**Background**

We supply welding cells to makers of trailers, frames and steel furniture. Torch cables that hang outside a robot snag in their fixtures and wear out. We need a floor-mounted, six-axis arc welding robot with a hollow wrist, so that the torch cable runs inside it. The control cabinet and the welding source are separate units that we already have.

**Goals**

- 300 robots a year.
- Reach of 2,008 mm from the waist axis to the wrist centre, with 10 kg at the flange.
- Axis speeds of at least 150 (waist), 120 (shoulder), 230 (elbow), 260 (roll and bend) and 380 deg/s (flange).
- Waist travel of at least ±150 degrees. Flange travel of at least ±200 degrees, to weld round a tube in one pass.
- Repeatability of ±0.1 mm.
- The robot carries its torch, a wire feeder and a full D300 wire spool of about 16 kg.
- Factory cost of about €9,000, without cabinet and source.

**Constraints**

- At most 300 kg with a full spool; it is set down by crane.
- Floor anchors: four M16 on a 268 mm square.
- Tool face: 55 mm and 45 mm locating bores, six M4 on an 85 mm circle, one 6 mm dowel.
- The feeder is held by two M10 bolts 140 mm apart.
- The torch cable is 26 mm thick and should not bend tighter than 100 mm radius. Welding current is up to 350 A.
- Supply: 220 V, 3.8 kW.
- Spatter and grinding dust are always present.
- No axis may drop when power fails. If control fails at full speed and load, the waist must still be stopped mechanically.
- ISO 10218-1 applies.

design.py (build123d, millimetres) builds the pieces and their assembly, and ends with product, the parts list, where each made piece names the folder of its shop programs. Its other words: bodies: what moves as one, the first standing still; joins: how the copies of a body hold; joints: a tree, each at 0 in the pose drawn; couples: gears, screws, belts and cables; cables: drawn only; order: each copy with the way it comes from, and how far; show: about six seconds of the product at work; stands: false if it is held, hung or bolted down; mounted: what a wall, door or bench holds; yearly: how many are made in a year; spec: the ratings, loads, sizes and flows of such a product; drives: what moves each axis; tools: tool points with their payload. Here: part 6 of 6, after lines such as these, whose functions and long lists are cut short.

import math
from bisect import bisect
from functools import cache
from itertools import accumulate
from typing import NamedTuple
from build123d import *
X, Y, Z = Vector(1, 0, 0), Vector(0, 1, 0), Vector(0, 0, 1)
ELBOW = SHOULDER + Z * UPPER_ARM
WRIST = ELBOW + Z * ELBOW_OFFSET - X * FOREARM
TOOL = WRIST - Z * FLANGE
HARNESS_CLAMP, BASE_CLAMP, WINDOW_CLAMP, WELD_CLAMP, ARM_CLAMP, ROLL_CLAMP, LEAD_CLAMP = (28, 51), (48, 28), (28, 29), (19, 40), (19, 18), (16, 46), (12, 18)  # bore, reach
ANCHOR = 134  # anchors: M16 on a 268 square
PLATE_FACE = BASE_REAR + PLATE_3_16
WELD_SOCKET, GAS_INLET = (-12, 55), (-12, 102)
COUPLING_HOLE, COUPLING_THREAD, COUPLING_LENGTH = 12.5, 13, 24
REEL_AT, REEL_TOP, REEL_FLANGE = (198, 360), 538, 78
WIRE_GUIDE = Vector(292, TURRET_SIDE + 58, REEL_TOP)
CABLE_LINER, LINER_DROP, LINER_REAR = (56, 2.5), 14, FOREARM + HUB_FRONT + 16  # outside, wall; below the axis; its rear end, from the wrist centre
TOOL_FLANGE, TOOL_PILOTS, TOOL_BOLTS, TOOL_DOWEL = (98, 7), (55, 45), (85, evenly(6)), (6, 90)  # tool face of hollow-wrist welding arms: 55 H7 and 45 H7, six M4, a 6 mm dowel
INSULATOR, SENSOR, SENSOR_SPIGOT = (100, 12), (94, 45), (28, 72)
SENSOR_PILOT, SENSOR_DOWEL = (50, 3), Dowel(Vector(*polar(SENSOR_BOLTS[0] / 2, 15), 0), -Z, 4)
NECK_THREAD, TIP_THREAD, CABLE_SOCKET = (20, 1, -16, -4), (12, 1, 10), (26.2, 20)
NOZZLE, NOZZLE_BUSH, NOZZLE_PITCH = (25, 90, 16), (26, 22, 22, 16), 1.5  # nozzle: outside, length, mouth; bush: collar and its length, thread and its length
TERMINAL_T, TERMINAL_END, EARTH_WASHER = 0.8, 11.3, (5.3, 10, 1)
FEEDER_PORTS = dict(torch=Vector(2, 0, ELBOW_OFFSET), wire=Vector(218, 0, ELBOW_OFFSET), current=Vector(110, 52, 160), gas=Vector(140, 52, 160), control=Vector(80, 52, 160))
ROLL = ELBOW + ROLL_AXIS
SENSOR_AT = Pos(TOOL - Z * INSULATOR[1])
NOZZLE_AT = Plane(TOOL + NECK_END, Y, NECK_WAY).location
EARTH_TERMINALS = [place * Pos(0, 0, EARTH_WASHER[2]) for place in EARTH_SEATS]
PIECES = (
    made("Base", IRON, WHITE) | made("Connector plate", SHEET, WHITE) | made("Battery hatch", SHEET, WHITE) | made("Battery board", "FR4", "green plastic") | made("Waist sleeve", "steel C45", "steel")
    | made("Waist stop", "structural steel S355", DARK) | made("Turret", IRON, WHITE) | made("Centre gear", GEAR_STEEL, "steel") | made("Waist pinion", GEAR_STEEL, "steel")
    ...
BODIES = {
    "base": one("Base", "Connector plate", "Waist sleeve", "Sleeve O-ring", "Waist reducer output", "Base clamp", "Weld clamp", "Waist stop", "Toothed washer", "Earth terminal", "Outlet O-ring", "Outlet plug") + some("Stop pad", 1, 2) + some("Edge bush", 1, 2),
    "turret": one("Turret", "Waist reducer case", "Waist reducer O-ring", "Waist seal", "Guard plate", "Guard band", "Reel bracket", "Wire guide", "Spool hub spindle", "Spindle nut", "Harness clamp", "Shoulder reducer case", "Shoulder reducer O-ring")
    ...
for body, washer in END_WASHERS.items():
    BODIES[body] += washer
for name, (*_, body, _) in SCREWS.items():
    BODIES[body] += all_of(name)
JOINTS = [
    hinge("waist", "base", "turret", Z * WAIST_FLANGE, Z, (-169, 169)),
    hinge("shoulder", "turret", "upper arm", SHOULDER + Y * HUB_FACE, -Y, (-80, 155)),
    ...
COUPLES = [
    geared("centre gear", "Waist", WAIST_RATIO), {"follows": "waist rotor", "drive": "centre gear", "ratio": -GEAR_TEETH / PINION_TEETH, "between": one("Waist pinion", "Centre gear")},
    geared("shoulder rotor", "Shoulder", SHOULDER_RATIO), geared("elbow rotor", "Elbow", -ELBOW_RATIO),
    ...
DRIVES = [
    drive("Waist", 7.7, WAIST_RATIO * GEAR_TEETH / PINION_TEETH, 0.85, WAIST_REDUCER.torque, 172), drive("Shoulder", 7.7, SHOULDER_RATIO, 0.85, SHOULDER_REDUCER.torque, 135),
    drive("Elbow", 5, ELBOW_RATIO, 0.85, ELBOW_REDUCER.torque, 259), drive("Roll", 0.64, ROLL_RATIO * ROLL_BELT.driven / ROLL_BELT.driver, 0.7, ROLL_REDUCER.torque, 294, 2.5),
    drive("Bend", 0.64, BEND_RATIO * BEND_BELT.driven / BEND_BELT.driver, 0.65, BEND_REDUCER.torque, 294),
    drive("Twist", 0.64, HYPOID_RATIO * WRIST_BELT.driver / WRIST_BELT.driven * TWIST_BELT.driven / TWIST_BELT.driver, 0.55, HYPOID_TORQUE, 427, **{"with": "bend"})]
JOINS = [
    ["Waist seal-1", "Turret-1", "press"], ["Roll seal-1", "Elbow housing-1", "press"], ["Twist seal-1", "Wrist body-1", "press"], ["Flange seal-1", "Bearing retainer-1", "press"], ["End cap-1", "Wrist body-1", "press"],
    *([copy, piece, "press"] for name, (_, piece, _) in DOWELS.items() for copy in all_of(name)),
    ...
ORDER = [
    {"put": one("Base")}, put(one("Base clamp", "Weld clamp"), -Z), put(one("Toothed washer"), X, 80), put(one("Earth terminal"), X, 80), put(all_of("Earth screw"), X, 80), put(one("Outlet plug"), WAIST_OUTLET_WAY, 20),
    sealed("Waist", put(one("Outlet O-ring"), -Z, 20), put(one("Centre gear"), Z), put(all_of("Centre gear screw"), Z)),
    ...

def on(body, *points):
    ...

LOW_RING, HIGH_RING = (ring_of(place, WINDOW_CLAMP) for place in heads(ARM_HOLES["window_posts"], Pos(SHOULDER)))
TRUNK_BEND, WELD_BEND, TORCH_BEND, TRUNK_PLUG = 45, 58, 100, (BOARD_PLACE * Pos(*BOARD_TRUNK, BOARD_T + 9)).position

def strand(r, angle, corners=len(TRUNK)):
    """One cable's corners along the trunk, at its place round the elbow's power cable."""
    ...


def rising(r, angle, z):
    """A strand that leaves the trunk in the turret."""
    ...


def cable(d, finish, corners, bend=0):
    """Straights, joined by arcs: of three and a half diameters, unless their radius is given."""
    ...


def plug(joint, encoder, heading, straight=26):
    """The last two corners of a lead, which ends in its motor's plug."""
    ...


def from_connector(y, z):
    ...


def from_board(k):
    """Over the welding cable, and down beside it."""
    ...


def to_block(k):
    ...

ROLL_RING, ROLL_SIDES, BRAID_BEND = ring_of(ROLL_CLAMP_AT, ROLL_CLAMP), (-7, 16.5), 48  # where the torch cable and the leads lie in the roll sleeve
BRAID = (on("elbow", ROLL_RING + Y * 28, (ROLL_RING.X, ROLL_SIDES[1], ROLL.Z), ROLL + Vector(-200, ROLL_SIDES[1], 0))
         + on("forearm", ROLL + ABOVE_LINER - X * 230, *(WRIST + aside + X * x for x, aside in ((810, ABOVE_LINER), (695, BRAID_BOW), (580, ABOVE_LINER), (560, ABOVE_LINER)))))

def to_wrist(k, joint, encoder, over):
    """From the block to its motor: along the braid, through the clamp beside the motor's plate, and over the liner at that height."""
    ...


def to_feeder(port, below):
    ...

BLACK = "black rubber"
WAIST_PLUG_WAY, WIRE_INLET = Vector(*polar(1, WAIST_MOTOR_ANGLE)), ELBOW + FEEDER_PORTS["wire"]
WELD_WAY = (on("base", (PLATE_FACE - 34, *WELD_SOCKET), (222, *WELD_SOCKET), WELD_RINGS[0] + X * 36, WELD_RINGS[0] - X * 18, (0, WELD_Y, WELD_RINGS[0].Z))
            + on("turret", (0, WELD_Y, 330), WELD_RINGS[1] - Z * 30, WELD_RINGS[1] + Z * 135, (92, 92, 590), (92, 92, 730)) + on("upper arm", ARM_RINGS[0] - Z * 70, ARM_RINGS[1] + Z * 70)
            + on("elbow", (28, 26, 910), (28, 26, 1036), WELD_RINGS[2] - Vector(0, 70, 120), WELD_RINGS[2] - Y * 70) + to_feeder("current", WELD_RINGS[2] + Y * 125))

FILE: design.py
# The torch cable snakes in its liner and bows between the beams, by what it needs more when the wrist is straight
TORCH_WAY = (on("elbow", ELBOW + FEEDER_PORTS["torch"], ROLL - X * 13, *(ROLL + Vector(x, ROLL_SIDES[0], 0) for x in (-65, -190)))
             + on("forearm", *(WRIST + Vector(x, 0, z - LINER_DROP) for x, z in ((770, -13.5), (675, 14), (580, -14), (485, 14), (390, -14), (290, 10), (200, 14))))
             + on("wrist", WRIST + Z * 102) + on("flange", TOOL - Z * (INSULATOR[1] + CABLE_SOCKET[1] - 1)))
CABLES = [
    cable(10, BLACK, from_connector(54, 42) + rising(18.8, 304, 320) + on("turret", (-16, 84, 362)) + plug("Waist", 0, WAIST_PLUG_WAY)[1:]),
    cable(5, BLACK, from_board(0) + rising(16.3, 346, 385) + on("turret", (-14, 76, 407)) + plug("Waist", 1, WAIST_PLUG_WAY)[1:]),
    cable(10, BLACK, from_connector(36, 42) + rising(18.8, 264, 335) + on("turret", (-72, 70, 400)) + plug("Shoulder", 0, Y, 45)),
    cable(5, BLACK, from_board(1) + rising(16.3, 14, 420) + on("turret", (-40, 150, 400)) + plug("Shoulder", 1, Z, 45)),
    cable(10, BLACK, from_connector(36, 72) + strand(0, 0) + on("elbow", (-64, 80, 1135), (-74, 88, 1210)) + plug("Elbow", 0, Y)[1:], TRUNK_BEND),
    cable(5, BLACK, from_board(2) + strand(9.4, 45) + on("elbow", (-74, 100, 1140)) + plug("Elbow", 1, Z, 40), TRUNK_BEND),
    cable(6, BLACK, from_connector(54, 56) + strand(9.4, 311) + on("elbow", (-70, 66, 1140), (-70, 66, 1297), (-305, 134, 1328)) + plug("Roll", 0, Z), TRUNK_BEND),
    cable(5, BLACK, from_board(3) + strand(9.4, 78) + on("elbow", (-70, 74, 1140), (-70, 74, 1297), (-305, 142, 1324)) + plug("Roll", 1, Z), TRUNK_BEND),
    cable(6, BLACK, from_connector(36, 56) + strand(9.4, 233) + to_block(3), TRUNK_BEND),
    cable(5, BLACK, from_board(4) + strand(9.4, 111) + to_block(2), TRUNK_BEND),
    cable(6, BLACK, from_connector(45, 56) + strand(9.4, 272) + to_block(1), TRUNK_BEND),
    cable(5, BLACK, from_board(5) + strand(9.4, 144) + to_block(0), TRUNK_BEND),
    cable(6, BLACK, to_wrist(3, "Bend", 0, 24), BRAID_BEND),
    cable(5, BLACK, to_wrist(2, "Bend", 1, 24), BRAID_BEND),
    cable(6, BLACK, to_wrist(1, "Twist", 0, 17.5), BRAID_BEND),
    cable(5, BLACK, to_wrist(0, "Twist", 1, 17.5), BRAID_BEND),
    cable(8, BLACK, from_connector(112, 108) + on("base", (230, 20, 120), TRUNK_PLUG - X * 27, TRUNK_PLUG)),
    cable(19, BLACK, WELD_WAY, WELD_BEND),
    cable(8, BLACK, on("base", (PLATE_FACE - COUPLING_LENGTH, *GAS_INLET), (222, *GAS_INLET), (218, 4, 50)) + strand(9.4, 187) + to_feeder("gas", (-15, 100, 1120)), TRUNK_BEND),
    cable(8, BLACK, from_connector(112, 92) + on("base", (225, 45, 92)) + strand(9.4, 358) + on("elbow", (-58, 92, 1100)) + to_feeder("control", (-60, 100, 1260)), TRUNK_BEND),
    cable(26, BLACK, TORCH_WAY, TORCH_BEND),
    cable(4, BLACK, [(body, p - Y * 15.3) for body, p in TORCH_WAY[:-2]] + on("wrist", TORCH_WAY[-2][1] - Y * 17) + on("flange", TOOL - Vector(0, 17, INSULATOR[1] - SENSOR_PILOT[1])), TORCH_BEND),
    cable(1.2, "copper", on("turret", (REEL_AT[0] + 130, WIRE_GUIDE.Y, REEL_AT[1] + 40), WIRE_GUIDE - Z * 50, WIRE_GUIDE - Z * COUPLING_LENGTH)),
    cable(6, "white plastic", on("turret", WIRE_GUIDE + Z * 12, WIRE_GUIDE + Z * 55, (420, 620, 740)) + on("elbow", (420, 620, WIRE_INLET.Z), WIRE_INLET + X * 160, WIRE_INLET), 100),
    cable(3, "green plastic", from_connector(56, 108)[:1] + on("base", (240, 56, 108), (226, 90, 60), *((EARTH_TERMINALS[0] * Pos(x, 0, 2.1)).position for x in (40, TERMINAL_END)))),
    cable(3, "green plastic", from_connector(54, 90) + on("base", (190, 45, 30)) + strand(12.4, 331, 6) + on("upper arm", LOW_RING + Vector(-6, 11, 70), *((EARTH_TERMINALS[1] * Pos(x, 0, 2.1)).position for x in (17, TERMINAL_END))), TRUNK_BEND),
    cable(ROLL_CLAMP[0], BLACK, on("elbow", ROLL_RING + Y * 9) + BRAID[1:], BRAID_BEND)]  # the braid, with the four leads inside it

product = {
    "name": "Six-axis hollow-wrist arc welding robot", "yearly": 300, "pieces": PIECES, "bodies": BODIES, "joins": JOINS, "joints": JOINTS, "couples": COUPLES, "drives": DRIVES,
    "tools": [{"on": "Tool flange-1", "at": list(TOOL), "payload_kg": 10}], "cables": CABLES, "order": ORDER, "stands": False, "mounted": ["Base-1"],
    "show": [
        {"move": {"waist": -35, "shoulder": 22, "elbow": -12, "roll": 30, "bend": 32, "twist": -110}, "seconds": 1.4},
        {"move": {"waist": 0, "shoulder": 12, "elbow": -24, "roll": 0, "bend": 36, "twist": 0, "spool": 40}, "seconds": 1.3, "steady": True},
        {"move": {"waist": 35, "shoulder": 22, "elbow": -12, "roll": -30, "bend": 32, "twist": 115, "spool": 80}, "seconds": 1.3, "steady": True},
        {"move": {"waist": 50, "shoulder": -10, "elbow": 10, "roll": -70, "bend": 85, "twist": 0}, "seconds": 1},
        {"move": {"waist": 0, "shoulder": 0, "elbow": 0, "roll": 0, "bend": 0, "twist": 0}, "seconds": 1.2}],
    "spec": {"grams": 240000,
             "volts": 220, "watts": 3800, "mates": [["Tool flange-1", f"PCD {TOOL_BOLTS[0]}"], ["Base-1", f"holes {2 * ANCHOR}"]],
             "flows": [{"of": "argon", "bar": 0.3, "in": list(SENSOR_AT.position + Vector(4, 0, -30)), "out": list((NOZZLE_AT * Pos(6, 0, NOZZLE[1] - 4)).position), "bore": 3}]}}
